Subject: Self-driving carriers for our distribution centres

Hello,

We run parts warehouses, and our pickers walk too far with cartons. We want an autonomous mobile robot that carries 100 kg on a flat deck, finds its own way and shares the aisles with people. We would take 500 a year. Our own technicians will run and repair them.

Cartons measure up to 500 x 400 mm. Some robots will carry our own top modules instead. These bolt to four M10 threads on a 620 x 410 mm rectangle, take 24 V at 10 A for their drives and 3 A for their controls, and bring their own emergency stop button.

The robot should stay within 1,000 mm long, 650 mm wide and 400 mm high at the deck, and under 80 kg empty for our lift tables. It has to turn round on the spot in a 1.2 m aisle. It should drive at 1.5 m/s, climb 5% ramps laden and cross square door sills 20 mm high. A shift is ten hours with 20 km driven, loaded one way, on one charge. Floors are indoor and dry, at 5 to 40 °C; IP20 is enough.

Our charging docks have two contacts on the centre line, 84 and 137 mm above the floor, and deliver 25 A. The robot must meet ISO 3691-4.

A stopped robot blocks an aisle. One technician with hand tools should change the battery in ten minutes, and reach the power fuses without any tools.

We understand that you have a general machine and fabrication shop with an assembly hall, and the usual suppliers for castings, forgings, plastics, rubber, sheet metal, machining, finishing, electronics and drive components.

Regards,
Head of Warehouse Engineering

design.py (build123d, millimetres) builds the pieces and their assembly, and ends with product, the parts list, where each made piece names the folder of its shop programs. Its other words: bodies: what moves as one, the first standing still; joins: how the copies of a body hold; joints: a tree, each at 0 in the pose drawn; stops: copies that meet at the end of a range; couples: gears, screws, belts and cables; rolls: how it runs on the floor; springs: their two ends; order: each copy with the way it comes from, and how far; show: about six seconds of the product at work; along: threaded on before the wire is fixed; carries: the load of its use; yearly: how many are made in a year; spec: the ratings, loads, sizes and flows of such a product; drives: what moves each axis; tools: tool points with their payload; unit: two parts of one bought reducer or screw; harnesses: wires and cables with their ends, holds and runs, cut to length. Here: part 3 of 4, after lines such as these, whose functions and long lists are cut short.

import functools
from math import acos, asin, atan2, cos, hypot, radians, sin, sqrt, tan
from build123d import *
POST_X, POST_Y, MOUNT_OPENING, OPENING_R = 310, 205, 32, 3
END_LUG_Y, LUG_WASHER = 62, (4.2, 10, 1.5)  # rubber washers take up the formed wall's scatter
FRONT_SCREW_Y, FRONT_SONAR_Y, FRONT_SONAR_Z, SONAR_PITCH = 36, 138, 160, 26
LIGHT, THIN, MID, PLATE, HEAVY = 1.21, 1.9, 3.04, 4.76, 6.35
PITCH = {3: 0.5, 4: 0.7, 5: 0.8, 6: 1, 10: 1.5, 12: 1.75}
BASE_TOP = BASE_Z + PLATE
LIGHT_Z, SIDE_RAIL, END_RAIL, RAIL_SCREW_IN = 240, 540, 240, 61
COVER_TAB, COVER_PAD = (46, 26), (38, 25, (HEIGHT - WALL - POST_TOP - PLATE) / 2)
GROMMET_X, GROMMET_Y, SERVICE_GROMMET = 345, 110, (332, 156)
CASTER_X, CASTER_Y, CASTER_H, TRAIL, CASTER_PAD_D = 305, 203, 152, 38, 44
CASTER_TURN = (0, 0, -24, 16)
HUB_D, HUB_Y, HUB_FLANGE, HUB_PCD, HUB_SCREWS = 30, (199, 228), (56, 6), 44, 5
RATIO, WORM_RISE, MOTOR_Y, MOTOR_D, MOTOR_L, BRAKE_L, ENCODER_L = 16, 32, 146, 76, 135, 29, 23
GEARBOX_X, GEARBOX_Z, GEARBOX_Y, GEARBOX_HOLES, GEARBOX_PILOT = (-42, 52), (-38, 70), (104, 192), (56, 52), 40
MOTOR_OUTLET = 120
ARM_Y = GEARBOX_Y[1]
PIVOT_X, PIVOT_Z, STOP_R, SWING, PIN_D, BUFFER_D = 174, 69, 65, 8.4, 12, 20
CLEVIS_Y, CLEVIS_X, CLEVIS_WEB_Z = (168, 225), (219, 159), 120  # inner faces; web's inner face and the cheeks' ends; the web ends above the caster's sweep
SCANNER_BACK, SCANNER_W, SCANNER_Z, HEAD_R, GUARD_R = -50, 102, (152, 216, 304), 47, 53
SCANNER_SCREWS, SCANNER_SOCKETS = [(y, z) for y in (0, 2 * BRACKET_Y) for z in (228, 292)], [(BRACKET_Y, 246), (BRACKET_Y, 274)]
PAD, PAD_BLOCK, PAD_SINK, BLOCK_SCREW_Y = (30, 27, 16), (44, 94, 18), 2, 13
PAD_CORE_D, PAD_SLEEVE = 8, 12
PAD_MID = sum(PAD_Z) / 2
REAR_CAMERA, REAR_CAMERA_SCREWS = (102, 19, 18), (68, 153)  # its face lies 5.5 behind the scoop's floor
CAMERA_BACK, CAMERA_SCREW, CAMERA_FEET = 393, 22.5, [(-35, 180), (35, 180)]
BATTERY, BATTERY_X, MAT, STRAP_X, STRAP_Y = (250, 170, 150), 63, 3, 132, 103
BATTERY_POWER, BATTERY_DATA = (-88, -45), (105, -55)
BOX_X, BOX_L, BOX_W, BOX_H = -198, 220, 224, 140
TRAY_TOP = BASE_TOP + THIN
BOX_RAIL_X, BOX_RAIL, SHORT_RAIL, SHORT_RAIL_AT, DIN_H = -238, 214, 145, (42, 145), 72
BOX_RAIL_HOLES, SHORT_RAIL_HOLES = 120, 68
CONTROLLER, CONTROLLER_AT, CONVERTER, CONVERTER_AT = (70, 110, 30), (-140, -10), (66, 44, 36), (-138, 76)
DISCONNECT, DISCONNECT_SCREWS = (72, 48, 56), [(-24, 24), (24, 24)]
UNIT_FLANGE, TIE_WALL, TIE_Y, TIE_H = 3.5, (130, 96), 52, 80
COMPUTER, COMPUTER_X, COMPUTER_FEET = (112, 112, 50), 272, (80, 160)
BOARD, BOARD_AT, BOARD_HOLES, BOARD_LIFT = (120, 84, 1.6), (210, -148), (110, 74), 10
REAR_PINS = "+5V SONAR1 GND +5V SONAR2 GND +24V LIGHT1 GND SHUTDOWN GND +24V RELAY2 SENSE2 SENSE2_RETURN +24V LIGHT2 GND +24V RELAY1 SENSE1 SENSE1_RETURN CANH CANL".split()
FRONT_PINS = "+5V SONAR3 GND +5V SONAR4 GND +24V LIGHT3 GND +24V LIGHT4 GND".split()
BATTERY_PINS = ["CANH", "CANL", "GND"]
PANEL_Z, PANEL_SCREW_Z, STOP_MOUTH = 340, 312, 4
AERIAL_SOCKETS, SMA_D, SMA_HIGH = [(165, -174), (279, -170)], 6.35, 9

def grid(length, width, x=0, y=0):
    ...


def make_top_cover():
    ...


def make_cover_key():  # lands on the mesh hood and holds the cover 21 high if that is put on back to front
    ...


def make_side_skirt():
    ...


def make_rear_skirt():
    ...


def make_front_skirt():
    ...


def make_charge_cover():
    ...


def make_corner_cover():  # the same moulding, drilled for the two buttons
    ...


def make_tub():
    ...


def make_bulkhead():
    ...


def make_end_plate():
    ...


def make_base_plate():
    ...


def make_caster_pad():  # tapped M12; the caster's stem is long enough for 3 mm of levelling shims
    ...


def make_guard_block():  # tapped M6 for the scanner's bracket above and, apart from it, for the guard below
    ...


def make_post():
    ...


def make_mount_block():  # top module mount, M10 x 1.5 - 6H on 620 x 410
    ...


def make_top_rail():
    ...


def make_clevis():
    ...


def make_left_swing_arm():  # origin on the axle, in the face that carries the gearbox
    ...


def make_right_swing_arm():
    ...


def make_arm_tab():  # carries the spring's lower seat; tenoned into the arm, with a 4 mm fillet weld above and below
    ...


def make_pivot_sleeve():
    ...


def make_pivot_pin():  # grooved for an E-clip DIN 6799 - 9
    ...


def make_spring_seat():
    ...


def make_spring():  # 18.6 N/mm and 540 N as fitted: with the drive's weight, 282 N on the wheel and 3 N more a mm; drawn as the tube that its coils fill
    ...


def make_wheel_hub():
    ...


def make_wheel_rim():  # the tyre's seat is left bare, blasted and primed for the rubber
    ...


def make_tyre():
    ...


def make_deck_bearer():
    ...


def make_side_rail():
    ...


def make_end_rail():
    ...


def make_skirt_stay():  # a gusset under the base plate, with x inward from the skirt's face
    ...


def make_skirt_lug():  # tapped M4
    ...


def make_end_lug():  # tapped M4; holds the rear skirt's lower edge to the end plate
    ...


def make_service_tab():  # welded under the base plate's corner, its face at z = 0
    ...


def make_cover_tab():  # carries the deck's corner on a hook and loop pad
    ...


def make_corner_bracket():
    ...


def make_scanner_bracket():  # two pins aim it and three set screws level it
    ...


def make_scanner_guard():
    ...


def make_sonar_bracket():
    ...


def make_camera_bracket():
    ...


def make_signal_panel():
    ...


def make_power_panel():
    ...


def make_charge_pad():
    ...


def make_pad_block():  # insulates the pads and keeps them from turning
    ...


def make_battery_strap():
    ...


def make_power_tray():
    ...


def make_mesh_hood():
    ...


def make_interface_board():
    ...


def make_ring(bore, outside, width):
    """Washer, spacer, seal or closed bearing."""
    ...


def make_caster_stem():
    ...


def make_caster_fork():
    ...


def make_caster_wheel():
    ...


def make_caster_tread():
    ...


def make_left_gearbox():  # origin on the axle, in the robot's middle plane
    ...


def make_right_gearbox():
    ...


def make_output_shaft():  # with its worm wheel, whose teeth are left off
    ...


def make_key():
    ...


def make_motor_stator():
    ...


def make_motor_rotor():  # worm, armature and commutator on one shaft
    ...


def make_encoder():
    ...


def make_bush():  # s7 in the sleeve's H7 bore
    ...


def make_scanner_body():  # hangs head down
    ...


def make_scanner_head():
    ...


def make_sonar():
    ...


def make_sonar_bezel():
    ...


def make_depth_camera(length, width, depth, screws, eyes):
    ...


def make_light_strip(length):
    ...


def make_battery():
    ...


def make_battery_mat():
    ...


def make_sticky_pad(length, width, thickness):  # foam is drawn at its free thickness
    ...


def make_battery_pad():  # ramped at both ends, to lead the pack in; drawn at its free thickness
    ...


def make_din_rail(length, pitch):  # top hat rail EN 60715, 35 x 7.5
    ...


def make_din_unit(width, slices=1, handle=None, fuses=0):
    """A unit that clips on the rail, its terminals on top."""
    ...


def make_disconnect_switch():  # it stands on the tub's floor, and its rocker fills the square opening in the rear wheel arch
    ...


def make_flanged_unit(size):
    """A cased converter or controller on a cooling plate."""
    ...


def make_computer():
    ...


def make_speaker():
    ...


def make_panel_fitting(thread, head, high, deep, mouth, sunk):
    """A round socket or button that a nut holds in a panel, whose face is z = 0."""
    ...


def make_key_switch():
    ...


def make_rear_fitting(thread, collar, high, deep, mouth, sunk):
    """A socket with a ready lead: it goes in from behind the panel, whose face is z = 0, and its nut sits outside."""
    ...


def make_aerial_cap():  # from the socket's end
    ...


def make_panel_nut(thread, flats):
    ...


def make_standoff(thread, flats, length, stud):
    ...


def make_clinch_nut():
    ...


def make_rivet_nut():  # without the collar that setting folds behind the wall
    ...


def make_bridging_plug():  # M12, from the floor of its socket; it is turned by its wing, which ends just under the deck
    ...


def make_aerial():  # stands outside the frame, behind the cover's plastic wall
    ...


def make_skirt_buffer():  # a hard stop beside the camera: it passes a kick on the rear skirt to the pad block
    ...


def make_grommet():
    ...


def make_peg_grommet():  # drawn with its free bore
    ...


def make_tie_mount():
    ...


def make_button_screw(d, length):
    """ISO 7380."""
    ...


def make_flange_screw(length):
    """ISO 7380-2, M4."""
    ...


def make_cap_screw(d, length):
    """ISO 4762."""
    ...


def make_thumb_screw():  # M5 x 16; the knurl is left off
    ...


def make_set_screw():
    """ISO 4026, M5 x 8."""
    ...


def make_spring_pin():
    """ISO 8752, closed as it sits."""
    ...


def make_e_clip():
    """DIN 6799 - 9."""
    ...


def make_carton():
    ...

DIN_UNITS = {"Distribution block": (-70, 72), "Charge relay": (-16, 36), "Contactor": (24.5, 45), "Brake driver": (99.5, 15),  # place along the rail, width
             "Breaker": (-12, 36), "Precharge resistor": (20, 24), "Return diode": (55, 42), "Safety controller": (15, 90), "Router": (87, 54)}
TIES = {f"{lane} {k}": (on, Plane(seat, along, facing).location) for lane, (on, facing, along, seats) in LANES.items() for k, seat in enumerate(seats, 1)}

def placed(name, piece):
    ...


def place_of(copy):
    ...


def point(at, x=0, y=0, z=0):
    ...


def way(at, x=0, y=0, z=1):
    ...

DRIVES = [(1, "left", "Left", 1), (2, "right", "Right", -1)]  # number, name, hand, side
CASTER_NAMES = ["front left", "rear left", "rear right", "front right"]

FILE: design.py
# ---------------------------------------------------------------- wiring
# Battery rail, 24 V 32 A: battery > breaker > disconnect switch, worked from outside in the rear wheel arch > distribution block, 6 mm2 silicone (main feed).
# Drive rail, 24 V 25 A: block > first pole of contactors 1 and 2 > motor controller > motors (motor cables).
# Across both contactors lie the return diode, by which braking current always reaches the pack, and the precharge resistor (main feed). Its 100 ohm fill the controller's
# 2 mF in a second and keep them full, so the contacts close on under 1 V; they pass 0.3 A at most, which is 0.3 N m at a wheel against its brake's 5.6.
# Deck rails: 24 V 10 A for a top module's drives, fused way > second pole of both contactors, dead in any stop (power loom); 24 V 3 A for its controls,
# from the converter, live while the robot is on (control loom).
# Brake rail, 24 V 0.7 A: fused way > brake driver > brakes. The driver frees them only while both of its safety inputs are high (control loom), so the robot can stand
# on its brakes, its power stage disabled, with the deck live.
# The keyed brake release is only a two-channel input of the safety controller (rear loom). That frees the brakes from standstill with the contactors open,
# and sets them again above 0.3 m/s or when the stop loop opens. Without power they stay set, and slip at a push of about 230 N.
# Charge rails, 25 A, 6 mm2: the pads at each end have a fused relay of their own, and only the docked end's closes. The charge socket, 15 A, hangs on a fused way (power loom).
# The board measures the volts on each pair of pads (rear loom): it closes a relay only on the dock's voltage, and reports one that stays closed.
# The pack tells it volts, current, charge and temperature over CAN (battery data cable). Its port is isolated, so the cable's ground core is no second way to the pack's minus.
# Control rail, 24 V 8 A: fused way > converter > safety controller, router, computer, interface board and deck (control loom).
# The on button latches the converter on and off; before it drops out, its warning contact tells the board to shut the computer down (rear loom).
# The safety controller feeds and reads both scanners, both encoders and the deck's stop loop (control loom). The encoders send sine and cosine on twisted pairs, so a broken
# core is a fault and never a standstill. It picks the scanners' fields by them, repeats their counts to the motor controller, whose logic it feeds, and reports by Ethernet.
# A safety stop is of category 1. RUN drops, and the motor controller ramps down, watched, at 1.2 m/s2 (0.5 backward); at standstill, or at once if the ramp is missed,
# ENABLE, brakes and contactors drop. Laden, that is 0.95 m from 1.5 m/s, or 1 m on the brakes alone, and up to 1.8 m down a 5% slope.
# The fields are set for the slope: at full speed the protective field reaches 2.3 m ahead of the cover.
# Ramp or brake asks 90 N of a tyre. Braking lifts the wheel by half of that; it then grips with 94 N at a friction of 0.4, and with 130 N at 0.6.
# The motor controller limits backing to 0.3 m/s until a braking test keeps the front casters down.
# The reset button only acknowledges a stop (rear loom). The emergency stop button belongs to the top module or the site's stop box, in place of the bridging plug.
# The interface board feeds sonars (5 V) and light strips (24 V), works the charge relays and speaks CAN to the motor controller (rear and front loom).
# At each front corner two sonars share one line.
# Cameras and loudspeaker hang on the computer's USB; scanners, computer, deck socket and aerials on the router, whose second radio serves a top module's aerials (data loom).

BOX_TOP, DIN_TOP = TRAY_TOP + DIN_H, BASE_TOP + DIN_H
CONTROLLER_TOP, CONVERTER_TOP = TRAY_TOP + CONTROLLER[2], TRAY_TOP + CONVERTER[2]
ROW_A, ROW_B, RADIO_X = BOX_RAIL_X + 28, BOX_RAIL_X - 28, (69, 81, 93, 105)
X, Y = [1, 0, 0], [0, 1, 0]
WIRED = "Strap screw-1"  # the step after which the looms are laid


def terminal(on, x, y, z, row=Y, pitch=12, by="ferrule"):
    return {"on": on, "by": by, "at": [x, y, z], "out": [0, 0, 1], "row": row, "pitch": pitch}


def socket(on, by, at, out=(0, 0, -1), row=(1, 0, 0), **more):
    """An end given in the coordinates of its unit."""
    frame = place_of(on)
    return {"on": on, "by": by, "at": point(frame, *at), "out": way(frame, *out), "row": way(frame, *row), **more}


def poles(on, across, along=0, pitch=16):
    """Terminals of a unit on a DIN rail. Its poles run straight across the rail, so pin 1 faces pin 1."""
    return socket(on, "ferrule", (along, across, DIN_H), (0, 0, 1), pitch=pitch)


def drive_pole(k, side):
    return poles(f"Contactor-{k}", 28 * side, -14)


def deck_pole(k, side):
    return poles(f"Contactor-{k}", 28 * side, 7)


def disconnect_poles(side):
    return socket("Disconnect switch-1", "ferrule", (22 * side, 34, DISCONNECT[2]), (0, 0, 1), Y, pitch=14)


def port(by, x, side):
    return socket("Computer-1", by, (x, side * COMPUTER[1] / 2, 24), (0, side, 0))


def scanner_socket(k, n, by):
    return socket(f"Scanner body-{k}", by, (SCANNER_BACK - 5, *SCANNER_SOCKETS[n]), (-1, 0, 0), (0, 1, 0))


def pad_lug(k):
    return {**socket(f"Pad screw-{k}", "ring M5", (0, 0, 0), row=(0, 0, 1)), "out": [0, -1, 0]}


def strip_lead(on, x):
    return socket(on, "lead", (x, 0, -4), (x / abs(x), 0, 0), (0, 1, 0), pitch=2)


def safety_plug(module, y, pins, kind="pluggable 3.81", keyed="coding pins"):
    return socket("Safety controller-1", f"{kind} {pins}", (22.5 * (module - 2.5), y, DIN_H), (0, 0, 1), Y, keyed=keyed)


def ties(lane, radius):
    return {name: {"tie": f"Tie mount-{k}", "at": point(at, z=5 + radius), "along": way(at, 1, 0, 0)} for k, (name, (_, at)) in enumerate(TIES.items(), 1) if name[:-2] == lane}


def sleeved(*via):
    return {"via": list(via), "cover": "braid"}


def fork(at, along):
    return {"at": at, "along": along}


def pair(a, b, size, amps, nets=("B+", "GND"), first=1):
    return [[nets[0], f"{a}.{first}", f"{b}.1", f"{size} red", amps], [nets[1], f"{a}.{first + 1}", f"{b}.2", f"{size} black", amps]]


def from_board(pins, targets):
    """One wire from each pin of a board plug, in turn, to the pins of its targets."""
    colour = {"+24V": "red", "+5V": "orange", "GND": "black", "CANH": "yellow", "CANL": "green"}
    ends = [f"{end}.{k + 1}" for end, count in targets for k in range(count)]
    return [[net, f"board.{k}", end, f"AWG24 {colour.get(net, 'white')}", 0.2] for k, (net, end) in enumerate(zip(pins, ends), 1)]


def cores(kind, d, a, b, nets):
    colours = "white brown green yellow grey pink blue red".split()
    return {"kind": kind, "d": d, "from": a, "to": b, "cores": [[net, str(k), str(k), colour, 0.3] for k, (net, colour) in enumerate(zip(nets.split(), colours), 1)]}


def ready(kind, d, a, b, amps=0.5):
    return {"kind": kind, "d": d, "from": a, "to": b, "amps": amps}


def harness(name, ends, runs, holds=None, after=WIRED, **content):
    return {"name": name, "after": after, "ends": ends, "holds": holds or {}, "runs": runs, **content}


def link(name, a, b, run, wires):
    return harness(name, {"a": a, "b": b}, [["a", *run, "b"]], wires=wires)


def lead(name, a, b, run, cable):
    return harness(name, {"a": a, "b": b}, [["a", *run, "b"]], cables=[cable])


def heavy(net, colour="red"):
    return [[net, "a.1", "b.1", f"6 mm2 silicone {colour}", 25]]


def motor_outlet(k):
    return socket(f"Motor stator-{k}", "lead", (MOTOR_D / 2 + 6, 0, MOTOR_OUTLET), (1, 0, 0), (0, 0, 1), pitch=3.8)

def motor_cable(k, hand, s, brake_run):
    """It rises from the motor in a free loop that takes the arm's swing, and is tied to the tray's front wall, from whose cut edge it slants away."""
    x, z = BOX_X + BOX_L / 2 - THIN - 5, BASE_TOP + TIE_H
    ends = {"motor": motor_outlet(k), "controller": terminal("Motor controller-1", -114, s * 10, CONTROLLER_TOP, X, 7), "driver": socket("Brake driver-1", "ferrule", (0, -8 - 11 * k, DIN_H), (0, 0, 1), Y, pitch=5)}
    return harness(f"{hand} motor cable", ends,
                   [sleeved("motor", 210, [-122, s * 156, 205], [-110, s * 112, 256], "tie"), ["tie", 80, [-104, s * 22, 240], "controller"], ["tie", *brake_run, "driver"]],
                   {"tie": {"tie": "Power tray-1", "at": [x, s * TIE_Y, z], "along": [-0.2 * s, 1, 0]}},
                   wires=pair("motor", "controller", "2.5 mm2 silicone", 13, (f"M{k}+", f"M{k}-")) + pair("motor", "driver", "0.5 mm2 silicone", 0.35, (f"BRAKE{k}+", f"BRAKE{k}-"), 3))


def encoder_outlet(k):
    return socket(f"Motor encoder-{k}", "lead", (27, 0, 10), (1, 0, 0), (0, 1, 0), pitch=1.2)


def charge_lead(name, k, runs, holds):
    """Its lugs go under the pad screws as these are driven, while the tub's bays are still open; its relay is wired with the looms."""
    ends = {"relay": {**poles(f"Charge relay-{k}", 28), "after": WIRED}, "plus pad": pad_lug(6 - 2 * k), "minus pad": pad_lug(5 - 2 * k)}
    return harness(name, ends, runs, holds, f"Pad screw-{6 - 2 * k}",
                   wires=[[f"PAD{k}+", "relay.1", "plus pad.1", "6 mm2 silicone red", 25], [f"PAD{k}-", "relay.2", "minus pad.1", "6 mm2 silicone black", 25]])


def sonar_wires(k):
    return [[net, f"a.{n}", f"b.{n}", f"AWG24 {colour}", 0.1] for n, (net, colour) in enumerate((("+5V", "orange"), (f"SONAR{k}", "white"), ("GND", "black")), 1)]


def sonar_top(k):
    up = -1 if k % 2 else 1
    return socket(f"Sonar-{k}", "JST PH 3", (30 * up, 0, -4), (up, 0, 0), (0, 1, 0))


SCANNER_CABLE, ENCODER_CABLE = "8x0.25 cable", "6x0.14 screened robot cable, twisted pairs"
harnesses = [
    link("Battery lead", socket("Battery-1", "SB50", (*BATTERY_POWER, BATTERY[2] + 6), (0, 0, 1)), poles("Breaker-1", 28), [125, [-19, -81, 284]], pair("a", "b", "6 mm2 silicone", 30, ("BAT+", "BAT-"))),
    lead("Battery data cable", socket("Battery-1", "M8 3", (*BATTERY_DATA, BATTERY[2] + 6), (0, 0, 1)), {"board": "Interface board-1", "ref": "J6"},
         [155, [190, -72, 268], [220, -104, 225]], cores("3x0.25 screened CAN cable", 4, "a", "b", " ".join(BATTERY_PINS))),
    # The disconnect switch is wired while the rear bay is still open
    harness("Main feed",
            {"switch": disconnect_poles(-1), **{name: {**end, "after": WIRED} for name, end in (
                ("breaker", poles("Breaker-1", -28)), ("block", terminal("Distribution block-1", ROW_A, -84, BOX_TOP)), ("relay", poles("Charge relay-2", 0)),
                ("diode", poles("Return diode-1", -28, -8)), ("controller", terminal("Motor controller-1", -166, -52, CONTROLLER_TOP)))}},
            [["relay", 155, [75, -155, 298], "feed 1"], ["diode", 105, [36, -177, 296], "feed 1"], ["feed 1", 92, "feed 2"], ["breaker", 125, [-35, -172, 292], "feed 2"],
             ["feed 2", 100, "box"], ["box", 100, [-197, -89, 286], "block"], ["box", 140, [-168, -66, 268], "controller"],
             sleeved("feed 2", 137, "feed 3", 235, [-292, -160, 275], [-312, -132, 205], "bay 1", 95, [-338, -50, 160], "switch")],
            {**ties("feed", 7.5), **ties("bay", 6), "box": fork([-160, -124, 297], [-0.45, 1, -0.1])}, "Disconnect screw-1",
            wires=pair("breaker", "switch", "6 mm2 silicone", 30, ("SW+", "SW-")) + pair("block", "relay", "6 mm2 silicone", 25) + [["K2", "controller.1", "diode.1", "6 mm2 silicone red", 13]]),
    harness("Switch link", {"a": disconnect_poles(1), "b": socket("Distribution block-1", "ferrule", (18, 40, 14), Y, pitch=12, after=WIRED)},
            [["a", 90, [-298, -54, 165], "b"]], after="Disconnect screw-1", wires=pair("a", "b", "6 mm2 silicone", 30)),
    link("Return link", poles("Return diode-1", 12, 8), poles("Charge relay-2", -12, -8), [88, [84, -133, 278]], heavy("B+")),
    link("Precharge link", poles("Return diode-1", 28), poles("Precharge resistor-1", 28, pitch=10), [85, [37, -117, 276]],
         [[net, f"a.{n}", f"b.{n}", "6 mm2 silicone red", 0.3] for n, net in enumerate(("K2", "B+"), 1)]),
    link("Drive plus", terminal("Distribution block-1", ROW_A, -42, BOX_TOP), drive_pole(1, -1), [100, [ROW_A, -16, 282]], heavy("B+")),
    link("Contactor link", drive_pole(1, 1), drive_pole(2, 1), [90, [ROW_B + 4, 33, 280]], heavy("K1")),
    link("Deck link", deck_pole(1, -1), deck_pole(2, -1), [75, [ROW_A - 12, 54, 268]], [["DECK1", "a.1", "b.1", "1.5 mm2 silicone red", 10]]),
    link("Controller plus", drive_pole(2, -1), terminal("Motor controller-1", -162, 4, CONTROLLER_TOP), [136, [-190, 33, 276], [-168, 10, 245]], heavy("K2")),
    link("Controller minus", terminal("Distribution block-1", ROW_A, -58, BOX_TOP), terminal("Motor controller-1", -162, -24, CONTROLLER_TOP), [125, [-188, -42, 272], [-165, -26, 240]], heavy("GND", "black")),
    link("Rear charge link", terminal("Distribution block-1", BOX_RAIL_X, -62, BOX_TOP), poles("Charge relay-1", -12), [85, [-232, -39, 276]], pair("a", "b", "6 mm2 silicone", 25)),
    link("Converter feed", terminal("Distribution block-1", ROW_B, -56, BOX_TOP, pitch=7), terminal("Converter-1", -144, 62, CONVERTER_TOP, X, 6),
         [255, [-255, -35, 286], [-215, 20, 288], [-160, 52, 272]], pair("a", "b", "1.5 mm2", 8, ("F1", "GND"))),
    motor_cable(1, "Left", 1, [195, [-118, 28, 256], [-170, 72, 262], [-208, 98, 274]]),
    motor_cable(2, "Right", -1, [220, [-112, -5, 262], [-170, 66, 258], [-200, 95, 268]]),
    charge_lead("Rear charge lead", 1, [sleeved("relay", 215, [-283, -16, 272], [-300, -16, 245], [-300, -18, 160], "y"), ["y", 80, [-370, -44, 135], "plus pad"], ["y", 87, [-368, -46, 92], "minus pad"]],
                {"y": fork([-335, -40, 118], X)}),
    charge_lead("Front charge lead", 2, [["relay", 195, [115, -180, 276], [148, -197, 238], [178, -206, 195], "charge 1", 205, [268, -202, 187], [292, -168, 187], [318, -122, 184], "floor 1", 150, [340, -35, 180], [340, 0, 150], "y"],
                                         ["y", 105, [362, -56, 128], "plus pad"], ["y", 105, [360, -56, 92], "minus pad"]],
                {**ties("charge", 5.5), **ties("floor", 5.5), "y": fork([340, -25, 115], Y)}),
    harness("Power loom",
            {"block": terminal("Distribution block-1", ROW_B, -86, BOX_TOP, pitch=6), "k1": deck_pole(1, 1), "k2": deck_pole(2, 1),
             "driver": socket("Brake driver-1", "ferrule", (0, 26, DIN_H), (0, 0, 1), Y, pitch=5),
             "deck": socket("Power socket-1", "solder", (0, -4, -16), pitch=6), "charger": socket("Charge socket-1", "solder", (0, 0, -18), pitch=6)},
            [["block", 110, [-277, -82, 270], [-290, -76, 245], "right"], sleeved("right", 55, "middle", 67, "left"),
             ["middle", 90, [-288, 26, 250], [-278, 30, 262], "k1"], ["middle", 125, [-290, 58, 245], [-278, 73, 264], "k2"], ["left", 105, [-290, 92, 250], [-277, 98, 268], "driver"],
             sleeved("left", 195, [-288, 125, 203], [-262, 186, 190], "power 1", 155, "power 2", 145, "power 3", 140, "power 4",
                     215, [264, 192, 187], [300, 150, 198], [326, 150, 190], [*SERVICE_GROMMET, 166], "socket 1"), ["socket 1", 42, "charger"],
             sleeved("right", 215, [-288, -125, 203], [-262, -186, 188], "deck 1", 155, "deck 2", 145, "deck 3", 142, "deck 4", 180, [262, -192, 228], [278, -150, 280], "deck")],
            {**ties("power", 4), **ties("socket", 4), **ties("deck", 3.5), "right": fork([-288, -48, 210], Y), "middle": fork([-288, 5, 210], Y), "left": fork([-288, 70, 210], Y)},
            wires=[["F2", "block.1", "k1.1", "1.5 mm2 silicone red", 10], ["DECK2", "k2.1", "deck.1", "1.5 mm2 silicone red", 10], ["GND", "block.2", "deck.2", "1.5 mm2 silicone black", 10]]
            + pair("block", "charger", "2.5 mm2 silicone", 15, ("F3", "GND"), 3) + pair("block", "driver", "0.5 mm2 silicone", 0.7, ("F4", "GND"), 5)),
    harness("Rear loom",
            {"board": {"board": "Interface board-1", "ref": "J2"},
             "right sonar": sonar_top(1), "left sonar": sonar_top(2), "converter": terminal("Converter-1", -124, 66, CONVERTER_TOP, by="JST PH 4"), "x6": safety_plug(3, -18, 6),
             "side light": strip_lead("Side light strip-1", 10 - SIDE_RAIL / 2), "end light": strip_lead("End light strip-2", END_RAIL / 2 - 10),
             "on button": socket("Push button-1", "lead", (0, 0, -24), pitch=3), "reset button": socket("Push button-2", "lead", (0, 0, -24), pitch=3),
             "release": socket("Brake release switch-1", "lead", (0, 0, -24), pitch=3),
             "rear relay": poles("Charge relay-1", -28, pitch=6), "front relay": poles("Charge relay-2", -28, pitch=6), "can": terminal("Motor controller-1", -138, -24, CONTROLLER_TOP, X, by="JST XH 2")},
            [["board", 165, [140, -175, 235], [95, -208, 216], "side 1"], sleeved("side 1", 115, "side 2", 47, "branch", 115, "side 3", 43, "post", 60, "corner", 65, "end"),
             ["end", 90, "rear 1", 105, "rear 2", 170, [-348, 105, 200], [-345, 110, 166], [-368, 110, 138], "left sonar"],
             ["branch", 165, [-142, -165, 228], "box"], ["box", 125, [-175, -12, 262], "rear relay"], {"via": ["box", 75, [-140, -35, 228], "can"], "cover": "twisted"},
             ["box", 175, [-148, -20, 242], [-130, 45, 246], "converter"], ["board", 145, [140, -140, 255], [110, -118, 272], "front relay"],
             ["rear 2", 250, [-345, 105, 218], [-268, 178, 218], "reset 1", 155, "reset 2", 180, [-5, 202, 228], [14, 186, 262], [20, 150, 272], "x6"],
             ["post", 90, [-281, -212, 232], [-280, -234, 236], "side light"], ["corner", 85, [-330, -143, 203], "on button"], ["corner", 60, [-316, -162, 202], "reset button"],
             ["corner", 115, [-318, -150, 192], [-SERVICE_GROMMET[0], -SERVICE_GROMMET[1], 166], "key 1", 39, "release"],
             ["end", 105, [-362, -112, 232], [-380, -134, 236], "end light"], ["end", 130, [-347, -108, 195], [-345, -110, 166], [-368, -110, 138], "right sonar"]],
            {**ties("side", 4.5), **ties("rear", 2.5), **ties("reset", 2), **ties("key", 2), "branch": fork([-100, -211, 215], X), "box": fork([-146, -75, 236], Y), "post": fork([-250, -205, 215], [1, -0.4, 0]),
             "corner": fork([-290, -168, 212], [1, -0.8, 0]), "end": fork([-335, -126, 216], [1, -1, 0])},
            wires=from_board(REAR_PINS, [("right sonar", 3), ("left sonar", 3), ("side light", 3), ("converter", 2), ("front relay", 4), ("end light", 3), ("rear relay", 4), ("can", 2)])
            + [[f"RESET{n}", f"x6.{n}", f"reset button.{n}", "AWG24 yellow", 0.02] for n in (1, 2)]
            + [[net, f"x6.{n + 2}", f"release.{n}", "AWG24 yellow", 0.02] for n, net in enumerate(("MAKE1", "MAKE2", "BREAK1", "BREAK2"), 1)]
            + [[f"ON{n}", f"converter.{n + 2}", f"on button.{n}", "AWG24 blue", 0.02] for n in (1, 2)]),
    harness("Front loom",
            {"board": {"board": "Interface board-1", "ref": "J3"},
             "right sonar": socket("Sonar-5", "JST PH 3", (-18, -5, -7)), "left sonar": socket("Sonar-6", "JST PH 3", (18, -5, -7)),
             "side light": strip_lead("Side light strip-2", 10 - SIDE_RAIL / 2), "end light": strip_lead("End light strip-1", END_RAIL / 2 - 10)},
            [["board", 105, [275, -162, 228], "right", 105, "front 1", 105, "front 2", 41, "left", 205, [325, 135, 220], [281, 205, 232], [280, 234, 236], "side light"],
             ["right", 180, [344, -112, 195], [345, -110, 166], [353, -125, 144], [385, -153, 152], "right sonar"], ["left", 175, [346, 112, 195], [345, 110, 166], [353, 125, 144], [385, 153, 152], "left sonar"],
             ["left", 100, [364, 125, 232], [382, 135, 236], "end light"]],
            {**ties("front", 3), "right": fork([322, -135, 216], [1, 1, 0]), "left": fork([360, 88, 214], [-0.5, 1, 0])},
            wires=from_board(FRONT_PINS, [("right sonar", 3), ("left sonar", 3), ("end light", 3), ("side light", 3)])),
    link("Right sonar link", socket("Sonar-5", "JST PH 3", (18, -5, -7)), sonar_top(4), [95, [384, -114, 147]], sonar_wires(3)),
    link("Left sonar link", socket("Sonar-6", "JST PH 3", (-18, -5, -7)), sonar_top(3), [95, [384, 114, 147]], sonar_wires(4)),
    harness("Control loom",
            {"converter": terminal("Converter-1", -146, 88, CONVERTER_TOP, X, by="Micro-Fit 2x5"), "speed": terminal("Motor controller-1", -138, 12, CONTROLLER_TOP, X, by="JST XH 8"),
             "driver": socket("Brake driver-1", "ferrule", (0, 4, DIN_H), (0, 0, 1), Y, pitch=5), "deck": socket("Power socket-1", "solder", (0, 4, -16), pitch=6),
             "k1": terminal("Contactor-1", BOX_RAIL_X, 30, BOX_TOP, X, 6), "k2": terminal("Contactor-2", BOX_RAIL_X, 75, BOX_TOP, X, 6),
             "x1": safety_plug(1, 18, 8), "x2": safety_plug(2, 18, 8), "x3": safety_plug(1, -18, "2x7", "Micro-Fit", "size"), "x4": safety_plug(3, 18, 8), "x5": safety_plug(4, 18, 6),
             "x8": safety_plug(2, -8, "2x3", "Micro-Fit", "labels"), "x9": safety_plug(2, -27, "2x3", "Micro-Fit", "labels"), "left encoder": encoder_outlet(1), "right encoder": encoder_outlet(2),
             "rear scanner": scanner_socket(2, 0, "M12 8"), "front scanner": scanner_socket(1, 0, "M12 8"), "stop": socket("Stop loop socket-1", "lead", (0, 0, -14), pitch=1.8),
             "router": terminal("Router-1", 103, 172, DIN_TOP, X, by="pluggable 3.81 2"), "computer": port("barrel", -42, 1), "board": {"board": "Interface board-1", "ref": "J1"}},
            [["rear scanner", 175, [-302, 139, 248], [-255, 185, 278], "control 1", 62, "branch", 77, "control 2", 180, "control 3", 72, "control 4", 120, [225, 195, 292], "turn", 52, "control across 1", 115, "control across 2", 35.5, "end"],
             ["branch", 105, [-170, 170, 288], "box"], ["box", 85, [-147, 92, 250], "converter"], ["box", 125, [-195, 90, 278], [-230, 78, 272], "k2"], ["box", 155, [-190, 78, 288], [-228, 42, 280], "k1"],
             ["box", 170, [-136, 70, 275], [-137, 20, 250], "speed"], ["box", 130, [-190, 104, 288], [-232, 100, 280], "driver"], ["end", 130, [262, -100, 292], [276, -128, 292], "deck"],
             ["control 2", 100, [-26, 185, 288], "x1"], ["control 2", 120, [-9, 188, 288], "x2"], ["control 2", 130, [-36, 170, 292], [-22, 135, 280], "x3"],
             ["left encoder", 280, [-178, 152, 210], [-135, 185, 280], "control 2"], ["control 2", 150, [-15, 170, 305], "x8"],
             ["right encoder", 280, [-178, -152, 210], [-135, -185, 280], "encoder 1", 124, "encoder 2", 134, "encoder 3", 210, [235, -180, 296], [250, -110, 312], "end"], ["control 3", 190, [45, 175, 310], [12, 130, 300], "x9"],
             ["control 3", 125, [38, 188, 288], "x4"], ["control 3", 100, [56, 185, 284], "x5"], ["control 3", 80, [122, 192, 282], "router"],
             ["turn", 150, [238, 122, 260], [230, 105, 205], "computer"], ["end", 165, [275, -92, 275], [307, -123, 248], "front scanner"],
             sleeved("end", 240, [215, -100, 280], [160, -130, 272], [127, -166, 292], "stop"), ["end", 165, [235, -88, 268], [202, -112, 230], "board"]],
            {**ties("control", 6), **ties("control across", 5.5), **ties("encoder", 2.7), "branch": fork([-145, POST_Y, 289], X), "box": fork([-152, 122, 280], Y), "turn": fork([251, 150, 305], [0, 1, -0.3]), "end": fork([253, -45, 311], [0, 1, 0.2])},
            wires=[wire for k, end in enumerate(("x3", "router", "computer")) for wire in pair("converter", end, "0.5 mm2", 1.2, (f"V{k + 1}", "GND"), 2 * k + 1)]
            + pair("converter", "board", "0.5 mm2", 1, ("VIN", "GND"), 7) + pair("converter", "deck", "0.75 mm2", 3, ("V5", "GND"), 9)
            + [[net, f"x3.{n}", end, "AWG24 yellow", 0.02] for n, (net, end) in enumerate((("RUN", "speed.7"), ("ENABLE", "speed.8"), ("FREE1", "driver.1"), ("FREE2", "driver.2"), ("BRAKED", "driver.3")), 9)]
            + [[f"{net}{k}", f"x2.{4 * k - 4 + n}", f"k{k}.{n}", "AWG22 blue", 0.2] for k in (1, 2) for n, net in enumerate(("COIL", "RETURN", "TEST", "MIRROR"), 1)]
            + [[f"SPEED{n}", f"x3.{n + 4}", f"speed.{n + 2}", "AWG24 white", 0.02] for n in (1, 2, 3, 4)] + pair("x3", "speed", "AWG22", 0.2, ("S24V", "SGND"), 3)
            + [[net, f"x5.{n}", f"stop.{n}", "AWG24 yellow", 0.02] for n, net in enumerate(("STOP1A", "STOP1B", "STOP2A", "STOP2B", "RESETA", "RESETB"), 1)],
            cables=[cores(SCANNER_CABLE, 6, "x1", "rear scanner", "OSSD1R S24V OSSD2R FIELD1 FIELD2 WARNR SGND FE"), cores(SCANNER_CABLE, 6, "x4", "front scanner", "OSSD1F S24V OSSD2F FIELD1 FIELD2 WARNF SGND FE"),
                    *[cores(ENCODER_CABLE, 5, f"x{k + 7}", f"{name} encoder", f"E5V{k} EGND SIN{k}+ SIN{k}- COS{k}+ COS{k}-") for k, name, _, _ in DRIVES]]),
    harness("Data loom",
            {**{f"lan{k}": terminal("Router-1", x, y, DIN_TOP, X, by="RJ45") for k, (x, y) in enumerate(((71, 171), (99, 152), (99, 134), (75, 152)), 1)},
             **{f"radio{k}": terminal("Router-1", x, 116, DIN_TOP, by="SMA") for k, x in enumerate(RADIO_X, 1)},
             **{f"aerial{k + 2}": socket(f"Aerial-{k}", "lead", (30, 0, 3), X, Y) for k in (1, 2)},
             "rear scanner": scanner_socket(2, 1, "M12 4"), "front scanner": scanner_socket(1, 1, "M12 4"), "deck": socket("Network socket-1", "lead", (0, 0, -14)),
             **{f"aerial{k}": socket(f"Aerial socket-{k}", "lead", (0, 0, -10)) for k in (1, 2)},
             "lan": port("RJ45", -16, 1), "usb": port("USB-A", 10, 1), "camera": socket("Rear camera-1", "USB-C", (0, 0, 0))},
            [["camera", 105, [-341, 40, 140], "camera 1", 260, [-338, 114, 205], [-325, 124, 275], [-280, 165, 308], "data 1"],
             ["data 1", 230, "data 2", 150, "data 3", 46, "turn", 80, "data across 1", 125, "data across 2", 36, "end"],
             ["rear scanner", 150, [-302, 139, 278], [-260, 170, 305], "data 1"], ["data 2", 105, [55, 176, 305], "lan1"],
             ["data 3", 100, [108, 170, 302], "lan2"], ["data 3", 110, [107, 158, 305], "lan3"], ["data 3", 120, [91, 168, 308], "lan4"],
             *[["data 3", 165 - 10 * k, [x + 12, 145, 310], f"radio{k}"] for k, x in enumerate(RADIO_X, 1)],
             ["data 3", 155, [120, 195, 280], [135, 232, 255], "aerial4"], ["end", 230, [205, -140, 290], [222, -205, 268], [210, -234, 250], "aerial3"],
             ["turn", 195, [225, 138, 285], [254, 122, 220], "lan"], ["turn", 210, [235, 140, 290], [280, 122, 225], "usb"],
             ["end", 185, [235, -100, 296], [300, -118, 278], "front scanner"], ["end", 165, [180, -120, 285], [152, -162, 288], "deck"],
             ["end", 145, [188, -130, 298], [170, -166, 302], "aerial1"], ["end", 175, [220, -135, 302], [268, -168, 300], "aerial2"]],
            {**ties("data", 5.5), **ties("data across", 4.5), **ties("camera", 2.5), "turn": fork([187, 163, 312], [1, -1.3, 0]), "end": fork([198, -65, 313], [0, 1, 0.2])},
            cables=[*[ready("slim Cat6 patch cable", 4, f"lan{k}", end) for k, end in enumerate(("rear scanner", "lan", "front scanner", "deck"), 1)],
                    *[ready("coax RG178", 1.8, f"radio{k}", f"aerial{k}", 0.1) for k in (1, 2, 3, 4)], ready("USB cable", 4, "usb", "camera")]),
    lead("Safety network cable", terminal("Router-1", 75, 134, DIN_TOP, X, by="RJ45"), socket("Safety controller-1", "RJ45", (34, -20, DIN_H), (0, 0, 1)),
         [205, [80, 118, 295], [50, 105, 298]], ready("slim Cat6 patch cable", 4, "a", "b")),
    lead("Left camera cable", port("USB-A", 38, 1), socket("Front camera-1", "USB-C", (0, 0, 0)), [180, [311, 108, 220], [322, 70, 268], [348, 41, 279]], ready("USB cable", 4, "a", "b")),
    lead("Right camera cable", port("USB-A", 38, -1), socket("Front camera-2", "USB-C", (0, 0, 0)), [175, [311, -106, 218], [322, -70, 262], [348, -41, 279]], ready("USB cable", 4, "a", "b")),
    harness("Speaker cable", {"a": port("USB-A", 10, -1), "b": socket("Speaker-1", "lead", (22, 0, 30), X, Y)},
            [["a", 220, [284, -105, 215], [298, -70, 243], [328, 10, 235], "speaker 1", 135, [325, 14, 105], "b"]], ties("speaker", 2), cables=[ready("USB cable", 3, "a", "b")]),
    lead("Serial cable", port("USB-A", -20, -1), {"board": "Interface board-1", "ref": "J4"}, [145, [262, -100, 215], [258, -95, 245], [246, -112, 235]], ready("USB to serial cable", 3, "a", "b", 0.1)),
]


if __name__ == "__main__":
    assembly = Compound(children=[
        *placed("Base plate", make_base_plate()),  # Base plate
        *placed("Tub", make_tub()),  # Tub
        *placed("End plate", make_end_plate()),  # End plate
        *placed("Bulkhead", make_bulkhead()),  # Bulkhead
        *placed("Caster pad", make_caster_pad()),  # Caster pad
        *placed("Guard block", make_guard_block()),  # Guard block
        *placed("Clevis", make_clevis()),  # Clevis
        *placed("Post", make_post()),  # Post
        *placed("Mount block", make_mount_block()),  # Mount block
        *placed("Top rail", make_top_rail()),  # Top rail
        *placed("Deck bearer", make_deck_bearer()),  # Deck bearer
        *placed("Left swing arm", make_left_swing_arm()),  # Left swing arm
        *placed("Right swing arm", make_right_swing_arm()),  # Right swing arm
        *placed("Arm tab", make_arm_tab()),  # Arm tab
        *placed("Pivot sleeve", make_pivot_sleeve()),  # Pivot sleeve
        *placed("Pivot pin", make_pivot_pin()),  # Pivot pin
        *placed("Spring seat", make_spring_seat()),  # Spring seat
        *placed("Suspension spring", make_spring()),  # Suspension spring
        *placed("Wheel hub", make_wheel_hub()),  # Wheel hub
        *placed("Wheel rim", make_wheel_rim()),  # Wheel rim
        *placed("Tyre", make_tyre()),  # Tyre
        *placed("Side rail", make_side_rail()),  # Side rail
        *placed("End rail", make_end_rail()),  # End rail
        *placed("Skirt stay", make_skirt_stay()),  # Skirt stay
        *placed("Skirt lug", make_skirt_lug()),  # Skirt lug
        *placed("End lug", make_end_lug()),  # End lug
        *placed("Service tab", make_service_tab()),  # Service tab
        *placed("Cover tab", make_cover_tab()),  # Cover tab
        *placed("Corner bracket", make_corner_bracket()),  # Corner bracket
        *placed("Scanner bracket", make_scanner_bracket()),  # Scanner bracket
        *placed("Scanner guard", make_scanner_guard()),  # Scanner guard
        *placed("Sonar bracket", make_sonar_bracket()),  # Sonar bracket
        *placed("Camera bracket", make_camera_bracket()),  # Camera bracket
        *placed("Pad block", make_pad_block()),  # Pad block
        *placed("Charge pad", make_charge_pad()),  # Charge pad
        *placed("Battery mat", make_battery_mat()),  # Battery mat
        *placed("Battery strap", make_battery_strap()),  # Battery strap
        *placed("Power tray", make_power_tray()),  # Power tray
        *placed("Mesh hood", make_mesh_hood()),  # Mesh hood
        *placed("Interface board", make_interface_board()),  # Interface board
        *placed("Signal panel", make_signal_panel()),  # Signal panel
        *placed("Power panel", make_power_panel()),  # Power panel
        *placed("Side skirt", make_side_skirt()),  # Side skirt
        *placed("Front skirt", make_front_skirt()),  # Front skirt
        *placed("Rear skirt", make_rear_skirt()),  # Rear skirt
        *placed("Corner cover", make_corner_cover()),  # Corner cover
        *placed("Charge cover", make_charge_cover()),  # Charge cover
        *placed("Top cover", make_top_cover()),  # Top cover
        *placed("Cover key", make_cover_key()),  # Cover key
        *placed("Caster stem", make_caster_stem()),  # Caster stem
        *placed("Caster fork", make_caster_fork()),  # Caster fork
        *placed("Caster wheel", make_caster_wheel()),  # Caster wheel
        *placed("Caster tread", make_caster_tread()),  # Caster tread
        *placed("Left gearbox", make_left_gearbox()),  # Left gearbox
        *placed("Right gearbox", make_right_gearbox()),  # Right gearbox
        *placed("Output shaft", make_output_shaft()),  # Output shaft
        *placed("Output bearing", make_ring(17, 35, 10)),  # Output bearing
        *placed("Shaft seal", make_ring(17, 30, 7)),  # Shaft seal
        *placed("Motor stator", make_motor_stator()),  # Motor stator
        *placed("Motor rotor", make_motor_rotor()),  # Motor rotor
        *placed("Rotor bearing", make_ring(10, 26, 8)),  # Rotor bearing
        *placed("Worm bearing", make_ring(8, 22, 7)),  # Worm bearing
        *placed("Motor brake", make_ring(10.4, 56, BRAKE_L)),  # Motor brake
        *placed("Motor encoder", make_encoder()),  # Motor encoder
        *placed("Wheel key", make_key()),  # Wheel key
        *placed("Hub washer", make_ring(6.6, 22, 2)),  # Hub washer
        *placed("Pivot bush", make_bush()),  # Pivot bush
        *placed("Stop buffer", make_ring(PIN_D, BUFFER_D, CLEVIS_Y[1] - CLEVIS_Y[0] - 1)),  # Stop buffer
        *placed("Side light strip", make_light_strip(SIDE_RAIL - 20)),  # Side light strip
        *placed("End light strip", make_light_strip(END_RAIL - 20)),  # End light strip
        *placed("Push button", make_panel_fitting(16, 18, 3.5, 24, 13, 0.4)),  # Push button
        *placed("Brake release switch", make_key_switch()),  # Brake release switch
        *placed("Button nut", make_panel_nut(16, 19)),  # Button nut
        *placed("Charge socket", make_panel_fitting(16, 18, 3.5, 18, 12, 8)),  # Charge socket
        *placed("Scanner body", make_scanner_body()),  # Scanner body
        *placed("Scanner head", make_scanner_head()),  # Scanner head
        *placed("Foot pin", make_spring_pin()),  # Foot pin
        *placed("Sonar", make_sonar()),  # Sonar
        *placed("Sonar bezel", make_sonar_bezel()),  # Sonar bezel
        *placed("Front camera", make_depth_camera(74, 26, 25, (-CAMERA_SCREW, CAMERA_SCREW), (-14, 0, 14))),  # Front camera
        *placed("Rear camera", make_depth_camera(*REAR_CAMERA, [z - PAD_MID for z in REAR_CAMERA_SCREWS], (-24, 13, 35))),  # Rear camera
        *placed("Pad core", make_ring(5.3, PAD_CORE_D, PAD_BLOCK[2] - PAD_SINK)),  # Pad core
        *placed("Pad sleeve", make_ring(5.3, 10, PAD_SLEEVE)),  # Pad sleeve
        *placed("Skirt standoff", make_standoff(4, 7, 30, 8)),  # Skirt standoff
        *placed("Board standoff", make_standoff(3, 5.5, BOARD_LIFT, 6)),  # Board standoff
        *placed("Battery pad", make_battery_pad()),  # Battery pad
        *placed("Strap pad", make_sticky_pad(25, 150, 6)),  # Strap pad
        *placed("Hook pad", make_sticky_pad(*COVER_PAD)),  # Hook pad
        *placed("Loop pad", make_sticky_pad(*COVER_PAD)),  # Loop pad
        *placed("Skirt buffer", make_skirt_buffer()),  # Skirt buffer
        *placed("Rivet nut", make_rivet_nut()),  # Rivet nut
        *placed("Skirt screw", make_flange_screw(8)),  # Skirt screw
        *placed("Lug screw", make_flange_screw(10)),  # Lug screw
        *placed("Lug washer", make_ring(*LUG_WASHER)),  # Lug washer
        *placed("Bridging plug", make_bridging_plug()),  # Bridging plug
        *placed("Battery", make_battery()),  # Battery
        *placed("Long DIN rail", make_din_rail(BOX_RAIL, BOX_RAIL_HOLES)),  # Long DIN rail
        *placed("Short DIN rail", make_din_rail(SHORT_RAIL, SHORT_RAIL_HOLES)),  # Short DIN rail
        *placed("Distribution block", make_din_unit(DIN_UNITS["Distribution block"][1], 2, fuses=4)),  # Distribution block
        *placed("Charge relay", make_din_unit(DIN_UNITS["Charge relay"][1], fuses=1)),  # Charge relay
        *placed("Contactor", make_din_unit(DIN_UNITS["Contactor"][1])),  # Contactor
        *placed("Brake driver", make_din_unit(DIN_UNITS["Brake driver"][1])),  # Brake driver
        *placed("Breaker", make_din_unit(DIN_UNITS["Breaker"][1], 2, (28, 6, 14))),  # Breaker
        *placed("Precharge resistor", make_din_unit(DIN_UNITS["Precharge resistor"][1])),  # Precharge resistor
        *placed("Return diode", make_din_unit(DIN_UNITS["Return diode"][1])),  # Return diode
        *placed("Disconnect switch", make_disconnect_switch()),  # Disconnect switch
        *placed("Safety controller", make_din_unit(DIN_UNITS["Safety controller"][1], 4)),  # Safety controller
        *placed("Router", make_din_unit(DIN_UNITS["Router"][1])),  # Router
        *placed("Motor controller", make_flanged_unit(CONTROLLER)),  # Motor controller
        *placed("Converter", make_flanged_unit(CONVERTER)),  # Converter
        *placed("Computer", make_computer()),  # Computer
        *placed("Speaker", make_speaker()),  # Speaker
        *placed("Stop loop socket", make_panel_fitting(16, 18, STOP_MOUTH, 14, 12, 8)),  # Stop loop socket
        *placed("Network socket", make_rear_fitting(16, 19, 11, 14, 12, 8)),  # Network socket
        *placed("Socket nut", make_panel_nut(16, 19)),  # Socket nut
        *placed("Power socket", make_panel_fitting(20, 26, 11, 16, 20, 9)),  # Power socket
        *placed("Power socket nut", make_panel_nut(20, 24)),  # Power socket nut
        *placed("Aerial socket", make_rear_fitting(SMA_D, 9.5, SMA_HIGH, 10, 4.6, 2)),  # Aerial socket
        *placed("Aerial nut", make_panel_nut(SMA_D, 8)),  # Aerial nut
        *placed("Aerial cap", make_aerial_cap()),  # Aerial cap
        *placed("Aerial", make_aerial()),  # Aerial
        *placed("Grommet", make_grommet()),  # Grommet
        *placed("Peg grommet", make_peg_grommet()),  # Peg grommet
        *placed("Tie mount", make_tie_mount()),  # Tie mount
        *placed("Carton", make_carton()),  # Carton
        *placed("Bearer screw", make_button_screw(5, 16)),  # Bearer screw
        *placed("Thumb screw", make_thumb_screw()),  # Thumb screw
        *placed("Seat screw", make_cap_screw(6, 16)),  # Seat screw
        *placed("Gearbox screw", make_cap_screw(6, 16)),  # Gearbox screw
        *placed("Rim screw", make_button_screw(5, 12)),  # Rim screw
        *placed("Hub screw", make_button_screw(6, 16)),  # Hub screw
        *placed("Rail screw", make_button_screw(4, 8)),  # Rail screw
        *placed("Corner bracket screw", make_button_screw(4, 8)),  # Corner bracket screw
        *placed("Scanner screw", make_button_screw(5, 12)),  # Scanner screw
        *placed("Foot screw", make_cap_screw(6, 20)),  # Foot screw
        *placed("Levelling screw", make_set_screw()),  # Levelling screw
        *placed("Guard bolt", make_button_screw(6, 16)),  # Guard bolt
        *placed("Sonar bracket screw", make_button_screw(4, 8)),  # Sonar bracket screw
        *placed("Sonar screw", make_button_screw(3, 8)),  # Sonar screw
        *placed("Camera bracket screw", make_button_screw(4, 6)),  # Camera bracket screw
        *placed("Front camera screw", make_button_screw(3, 6)),  # Front camera screw
        *placed("Rear camera screw", make_button_screw(3, 10)),  # Rear camera screw
        *placed("Block screw", make_cap_screw(4, 25)),  # Block screw
        *placed("Pad screw", make_cap_screw(5, 35)),  # Pad screw
        *placed("Strap screw", make_button_screw(5, 10)),  # Strap screw
        *placed("Tray screw", make_button_screw(4, 8)),  # Tray screw
        *placed("Disconnect screw", make_button_screw(4, 8)),  # Disconnect screw
        *placed("Hood screw", make_button_screw(4, 6)),  # Hood screw
        *placed("DIN rail screw", make_button_screw(4, 6)),  # DIN rail screw
        *placed("Unit screw", make_button_screw(4, 10)),  # Unit screw
        *placed("Computer screw", make_button_screw(4, 8)),  # Computer screw
        *placed("Speaker screw", make_button_screw(4, 8)),  # Speaker screw
        *placed("Board screw", make_button_screw(3, 6)),  # Board screw
        *placed("Panel screw", make_button_screw(5, 16)),  # Panel screw
        *placed("Clinch nut", make_clinch_nut()),  # Clinch nut
        *placed("Standoff washer", make_ring(4.3, 9, 0.5)),  # Standoff washer
        *placed("Pin clip", make_e_clip()),  # Pin clip
    ])

STEEL, ALU = "mild steel S235", "aluminium 6061-T6"
FRAME, BLACK, ZINC, WHITE = "#8a8d90 paint", "#1c1c1c paint", "zinc steel", "#f4f4f0 plastic"
CASTER = "swivel castor 125 x 32, hooded fork, double ball race, stem M12 x 15, 100 kg"
GEARMOTOR = "DC motor 24 V 250 W 3700 rpm with suppression, two-start worm gearbox 16:1, spring-applied brake 0.35 N m and sine-cosine safety encoder"
SCANNER = "safety laser scanner 270 degrees, protective field 3 m, 24 V 6 W"


def made(folder, material, finish):
    return {"folder": folder, "material": material, "finish": finish}


def unit(name, material, finish, grams, **more):
    return {"bought": name, "material": material, "finish": finish, "grams": grams, **more}


def locked(screw, by="thread lock"):
    return {"bought": screw, "finish": f"zinc steel, with {by}"}


def trailing(heading):
    """The swivel angles at which all casters trail toward one heading."""
    return {f"{name} caster swivel": heading - turn for name, turn in zip(CASTER_NAMES, CASTER_TURN)}


def thread(d, start, run, male=False, pitch=None):
    return {"male": male, "d": d, "pitch": pitch or PITCH[d], "from": list(start), "to": [a + b for a, b in zip(start, run)]}


product = {
    "name": "Warehouse autonomous mobile robot, 100 kg",
    "yearly": 500,
    "pieces": {
        "Base plate": made("base_plate", STEEL, FRAME),
        "Tub": made("tub", STEEL, FRAME),
        "End plate": made("end_plate", STEEL, FRAME),
        "Bulkhead": made("bulkhead", STEEL, FRAME),
        "Caster pad": made("caster_pad", STEEL, FRAME),
        "Guard block": made("guard_block", STEEL, FRAME),
        "Clevis": made("clevis", STEEL, FRAME),
        "Post": made("post", STEEL, FRAME),
        "Mount block": made("mount_block", STEEL, "#f4f4f0 paint"),
        "Top rail": made("top_rail", STEEL, FRAME),
        "Deck bearer": made("deck_bearer", "aluminium 5052-H32", "aluminium"),
        "Left swing arm": made("left_swing_arm", STEEL, BLACK),
        "Right swing arm": made("right_swing_arm", STEEL, BLACK),
        "Arm tab": made("arm_tab", STEEL, BLACK),
        "Pivot sleeve": made("pivot_sleeve", STEEL, BLACK),
        "Pivot pin": made("pivot_pin", "steel C45", "blackened steel"),
        "Spring seat": made("spring_seat", ALU, "aluminium"),
        "Suspension spring": made("suspension_spring", "spring steel", "zinc steel"),

        "Wheel hub": made("wheel_hub", "steel C45", "zinc steel"),
        "Wheel rim": made("wheel_rim", ALU, "black anodised aluminium"),
        "Tyre": made("tyre", "rubber NBR", "#4f93d8 rubber"),
        "Side rail": made("side_rail", STEEL, ZINC),
        "End rail": made("end_rail", STEEL, ZINC),
        "Skirt stay": made("skirt_stay", STEEL, FRAME),
        "Skirt lug": made("skirt_lug", STEEL, FRAME),
        "End lug": made("end_lug", STEEL, FRAME),
        "Service tab": made("service_tab", STEEL, FRAME),
        "Cover tab": made("cover_tab", STEEL, FRAME),
        "Corner bracket": made("corner_bracket", STEEL, BLACK),
        "Scanner bracket": made("scanner_bracket", STEEL, BLACK),
        "Scanner guard": made("scanner_guard", STEEL, BLACK),
        "Sonar bracket": made("sonar_bracket", STEEL, ZINC),
        "Camera bracket": made("camera_bracket", STEEL, BLACK),
        "Pad block": made("pad_block", "acetal (POM)", "black plastic"),
        "Charge pad": made("charge_pad", "brass C360", "nickel"),
        "Battery mat": made("battery_mat", "rubber EPDM", "black rubber"),
        "Battery strap": made("battery_strap", STEEL, ZINC),
        "Power tray": made("power_tray", STEEL, ZINC),
        "Mesh hood": made("mesh_hood", STEEL, ZINC),
        "Interface board": made("interface_board", "FR4", "green"),
        "Signal panel": made("signal_panel", STEEL, BLACK),
        "Power panel": made("power_panel", STEEL, BLACK),
        "Side skirt": made("side_skirt", "ABS", WHITE),
        "Front skirt": made("front_skirt", "ABS", WHITE),
        "Rear skirt": made("rear_skirt", "ABS", WHITE),
        "Corner cover": made("corner_cover", "ABS", "#262626 plastic"),
        "Charge cover": made("charge_cover", "ABS", "#262626 plastic"),
        "Top cover": made("top_cover", "ABS", WHITE),
        "Cover key": made("cover_key", "ABS", WHITE),
        "Caster stem": unit(CASTER, "steel C45", "zinc steel", 130, threads=[thread(12, (0, 0, CASTER_H), (0, 0, 15), True)]),
        "Caster fork": unit(CASTER, "PA6-GF30", "#8d9092 plastic", 230),
        "Caster wheel": unit(CASTER, "PA6", "#85888a plastic", 240),
        "Caster tread": unit(CASTER, "TPU", "#6f7274 rubber", 130),
        "Left gearbox": unit(GEARMOTOR, "aluminium A380", "aluminium", 900, threads=[thread(6, (x, ARM_Y, z), (0, -14, 0)) for x, z in grid(*GEARBOX_HOLES)]),
        "Right gearbox": unit(GEARMOTOR, "aluminium A380", "aluminium", 900, threads=[thread(6, (x, -ARM_Y, z), (0, 14, 0)) for x, z in grid(*GEARBOX_HOLES)]),
        "Output shaft": unit(GEARMOTOR, "alloy steel 42CrMo4", "steel", 440, threads=[thread(6, (0, 0, HUB_Y[1] - 1), (0, 0, -16))]),
        "Output bearing": unit(GEARMOTOR, "bearing steel 100Cr6", "steel", 39),
        "Shaft seal": unit(GEARMOTOR, "rubber NBR", "black rubber", 6),
        "Motor stator": unit(GEARMOTOR, "steel C45", "black paint", 1300),
        "Motor rotor": unit(GEARMOTOR, "steel C45", "steel", 950),
        "Rotor bearing": unit(GEARMOTOR, "bearing steel 100Cr6", "steel", 19),
        "Worm bearing": unit(GEARMOTOR, "bearing steel 100Cr6", "steel", 12),
        "Motor brake": unit(GEARMOTOR, "steel C45", "blackened steel", 330),
        "Motor encoder": unit(GEARMOTOR, "PBT-GF30", "black plastic", 45),
        "Wheel key": unit("parallel key DIN6885 A 5 x 5 x 20", "steel C45", "steel", 4),
        "Hub washer": unit("large washer ISO7094 M6, 6.6 x 22 x 2", "steel C45", "zinc steel", 5),
        "Pivot bush": unit("oiled bronze collar bush 12 x 18 s7, 9 long under a 24 x 3 collar", "sintered bronze", "bronze", 15),
        "Stop buffer": unit("polyurethane buffer sleeve 12 x 20 x 56, 92 Shore A", "TPU", "#c8641e rubber", 13),
        "Side light strip": unit("RGB pixel LED strip 24 V 5 W in opal profile, 520 long, on 0.8 foam tape, with leads", "PC", "#bfeaf5 plastic", 45),
        "End light strip": unit("RGB pixel LED strip 24 V 2 W in opal profile, 220 long, on 0.8 foam tape, with leads", "PC", "#bfeaf5 plastic", 20),
        "Push button": unit("short piezo push button, M16, momentary, 24 V 0.2 A, with leads", "stainless steel 304", "stainless steel", 16, threads=[thread(16, (0, 0, 0), (0, 0, -14), True, 1)]),
        "Brake release switch": unit("key switch, M16, two positions, key free only when off, one make and one break contact, 24 V 1 A, with leads", "stainless steel 304", "stainless steel", 25, threads=[thread(16, (0, 0, 0), (0, 0, -14), True, 1)]),
        "Button nut": unit("panel nut M16 x 1", "brass C360", "nickel", 3, threads=[thread(16, (0, 0, 0), (0, 0, -3), False, 1)]),
        "Charge socket": unit("circular connector M12 power, L-coded, panel, 63 V, 16 A", "brass C360", "nickel", 20, threads=[thread(16, (0, 0, 0), (0, 0, -12), True, 1.5)]),
        "Scanner body": unit(SCANNER, "aluminium A380", "#e3b800 paint", 900, threads=[thread(5, (SCANNER_BACK, y, z), (10, 0, 0)) for y, z in SCANNER_SCREWS]),
        "Scanner head": unit(SCANNER, "PC", "#141414 plastic", 300),
        "Foot pin": unit("slotted spring pin ISO 8752 4.5 x 10", "spring steel", "blackened steel", 0.8),
        "Sonar": unit("ultrasonic range sensor, two transducers, addressable on one wire, looped through, 5 V 0.1 W", "ABS", "#303030 plastic", 14, threads=[thread(3, (s * (SONAR_PITCH + 1), 0, 0), (0, 0, -6)) for s in (-1, 1)]),
        "Sonar bezel": unit("silicone mounting ring for a 16 mm transducer", "silicone", "#d8d8d8 rubber", 1),
        "Front camera": unit("depth camera, USB 3, 5 V 2 W", "aluminium A380", "#202020 paint", 70, threads=[thread(3, (s * CAMERA_SCREW, 0, 0), (0, 0, 7)) for s in (-1, 1)]),
        "Rear camera": unit("slim depth camera, USB 3, 5 V 1.5 W", "aluminium A380", "#202020 paint", 60, threads=[thread(3, (z - PAD_MID, 0, 0), (0, 0, 7)) for z in REAR_CAMERA_SCREWS]),
        "Pad core": unit("brass spacer sleeve 5.3 x 8 x 16", "brass C360", "brass", 4),
        "Pad sleeve": unit("brass spacer sleeve 5.3 x 10 x 12", "brass C360", "brass", 6),
        "Skirt standoff": unit("hexagon standoff M4 x 30, male and female", "brass C360", "nickel", 10, threads=[thread(4, (0, 0, 0), (0, 0, -8), True), thread(4, (0, 0, 30), (0, 0, -7))]),
        "Board standoff": unit("hexagon standoff M3 x 10, male and female", "brass C360", "nickel", 2, threads=[thread(3, (0, 0, 0), (0, 0, -6), True), thread(3, (0, 0, BOARD_LIFT), (0, 0, -7))]),
        "Battery pad": unit("self-adhesive soft cellular rubber guide pad 25 x 60 x 9, ramped, faced with slick PE film", "foam", "black rubber", 4),
        "Strap pad": unit("self-adhesive cellular rubber pad 25 x 150 x 6", "foam", "black rubber", 5),
        "Hook pad": unit("self-adhesive hook tape 25 x 38", "PA6", "black plastic", 1),
        "Loop pad": unit("self-adhesive loop tape 25 x 38", "PA6", "black plastic", 1),
        "Skirt buffer": unit("push-in hard nylon foot 16 x 12.5, ribbed stem for a 4.5 hole", "PA6", "black plastic", 3),
        "Rivet nut": unit("blind rivet nut M5, reduced head, sheet 0.5-3, steel", "steel C45", "zinc steel", 1.8, threads=[thread(5, (0, 0, -6.5), (0, 0, -5.5))]),
        "Skirt screw": unit("flanged button head screw M4 x 8 with nylon locking patch", "steel C45", "zinc steel", 1.4, threads=[thread(4, (0, 0, 0), (0, 0, -8), True)]),
        "Lug screw": unit("flanged button head screw M4 x 10 with nylon locking patch", "steel C45", "zinc steel", 1.6, threads=[thread(4, (0, 0, 0), (0, 0, -10), True)]),
        "Lug washer": unit("rubber washer 4.2 x 10 x 1.5", "rubber EPDM", "black rubber", 0.1),
        "Bridging plug": unit("flat bridging plug M12 A with wing grip, 8 pins, two channels", "PA6", "black plastic", 4, threads=[thread(12, (0, 0, 0), (0, 0, 8), True, 1)]),
        "Battery": unit("lithium NMC battery 24 V 60 Ah with protection board, shunt and thermistor, reporting by galvanically isolated CAN", "ABS V0", "#2559b5 plastic", 7800),
        "Long DIN rail": unit(f"DIN rail 35 x 7.5, {BOX_RAIL} long", "galvanised steel DX51D", "zinc steel", 75),
        "Short DIN rail": unit(f"DIN rail 35 x 7.5, {SHORT_RAIL} long", "galvanised steel DX51D", "zinc steel", 55),
        "Distribution block": unit("two-pole distribution block 63 A with four blade-fused ways (F1 10 A, F2 15 A, F3 20 A, F4 2 A), DIN rail clip", "PA6 V0", "#9a9a9a plastic", 220),
        "Charge relay": unit("two-pole DC relay module 40 A with a 30 A blade fuse, twin feed terminals and current-limited sense terminals, coil 24 V 2 W, DIN rail clip", "PA6 V0", "#dddddd plastic", 190),
        "Contactor": unit("two-pole DC contactor 40 A with mirror contact, coil 24 V with economiser (holds with 1.5 W) and suppressor, DIN rail clip", "PA6 V0", "#55595c plastic", 320),
        "Brake driver": unit("safe brake driver for two brakes, 24 V 1 A, with two safety inputs and a feedback output, half voltage to hold and fast switch-off, DIN rail clip", "PA6 V0", "#3f7d4e plastic", 60),
        "Breaker": unit("two-pole DC circuit breaker 32 A, DIN rail clip", "PA6 V0", "#e6e6e6 plastic", 230),
        "Disconnect switch": unit("two-pole battery disconnect switch 63 A, rocker, shrouded terminals", "PA6 V0", "#1a1a1a plastic", 180, threads=[thread(4, (x, y, 0), (0, 0, 8)) for x, y in DISCONNECT_SCREWS]),
        "Precharge resistor": unit("power resistor module 100 ohm 15 W, DIN rail clip", "PA6 V0", "#9a9a9a plastic", 70),
        "Return diode": unit("Schottky diode module 60 V 40 A, twin terminals, DIN rail clip", "PA6 V0", "#6d7780 plastic", 200),
        "Safety controller": unit("modular safety controller 24 V 5 W, PL e, with Ethernet and a two-axis speed monitor that repeats the encoder signals, DIN rail clip", "PC V0", "#e3b800 plastic", 450),
        "Router": unit("dual-band wireless router with five Ethernet ports and two radios, 24 V 5 W, DIN rail clip", "PC V0", "#3c4650 plastic", 260),
        "Motor controller": unit("two-channel DC motor controller 24 V, 2 x 20 A (30 A peak), with CAN, encoder inputs, ramp-stop and safe torque off inputs, twin plus terminals and a separate logic supply", "aluminium 6063-T6", "#30343a paint", 380),
        "Converter": unit("DC-DC converter 24 V to 24 V 8 A, regulated, surge protected, five fused outputs, push-button latch with shutdown warning", "aluminium 6063-T6", "aluminium", 260),
        "Computer": unit("fanless computer 24 V 25 W", "aluminium 6063-T6", "#44484c paint", 750),
        "Speaker": unit("USB loudspeaker 5 V 3 W, 74 x 74", "ABS", "black plastic", 140),
        "Stop loop socket": unit("circular connector M12 A, 8 pins, panel, 30 V, 2 A", "brass C360", "nickel", 20, threads=[thread(16, (0, 0, 0), (0, 0, -12), True, 1.5), thread(12, (0, 0, STOP_MOUTH), (0, 0, -8), False, 1)]),
        "Network socket": unit("circular connector M12 D, 4 pins, panel, rear mounting, with Ethernet lead", "brass C360", "nickel", 20, threads=[thread(16, (0, 0, -THIN), (0, 0, 11 + THIN), True, 1.5)]),
        "Socket nut": unit("panel nut M16 x 1.5", "brass C360", "nickel", 3, threads=[thread(16, (0, 0, 0), (0, 0, -3), False, 1.5)]),
        "Power socket": unit("circular connector M23, panel, 24 V, 20 A", "brass C360", "nickel", 45, threads=[thread(20, (0, 0, 0), (0, 0, -12), True, 1.5)]),
        "Power socket nut": unit("panel nut M20 x 1.5", "brass C360", "nickel", 5, threads=[thread(20, (0, 0, 0), (0, 0, -3), False, 1.5)]),
        "Aerial socket": unit("SMA bulkhead socket, rear mounting, with lead, for a top module's aerial", "brass C360", "brass", 5, threads=[thread(SMA_D, (0, 0, -THIN), (0, 0, SMA_HIGH + THIN), True, 0.7)]),
        "Aerial cap": unit("SMA dust cap 1/4-36", "PA6", "black plastic", 0.5, threads=[thread(SMA_D, (0, 0, 0), (0, 0, -5), False, 0.7)]),
        "Aerial nut": unit("SMA panel nut 1/4-36", "brass C360", "brass", 0.6, threads=[thread(SMA_D, (0, 0, 0), (0, 0, -3), False, 0.7)]),
        "Aerial": unit("self-adhesive blade aerial 2.4 and 5 GHz for metal faces, 40 high, with lead", "ABS", "black plastic", 18),
        "Grommet": unit("rubber grommet for a 16 mm hole, 16 x 12, 5 mm panel", "rubber EPDM", "black rubber", 2),
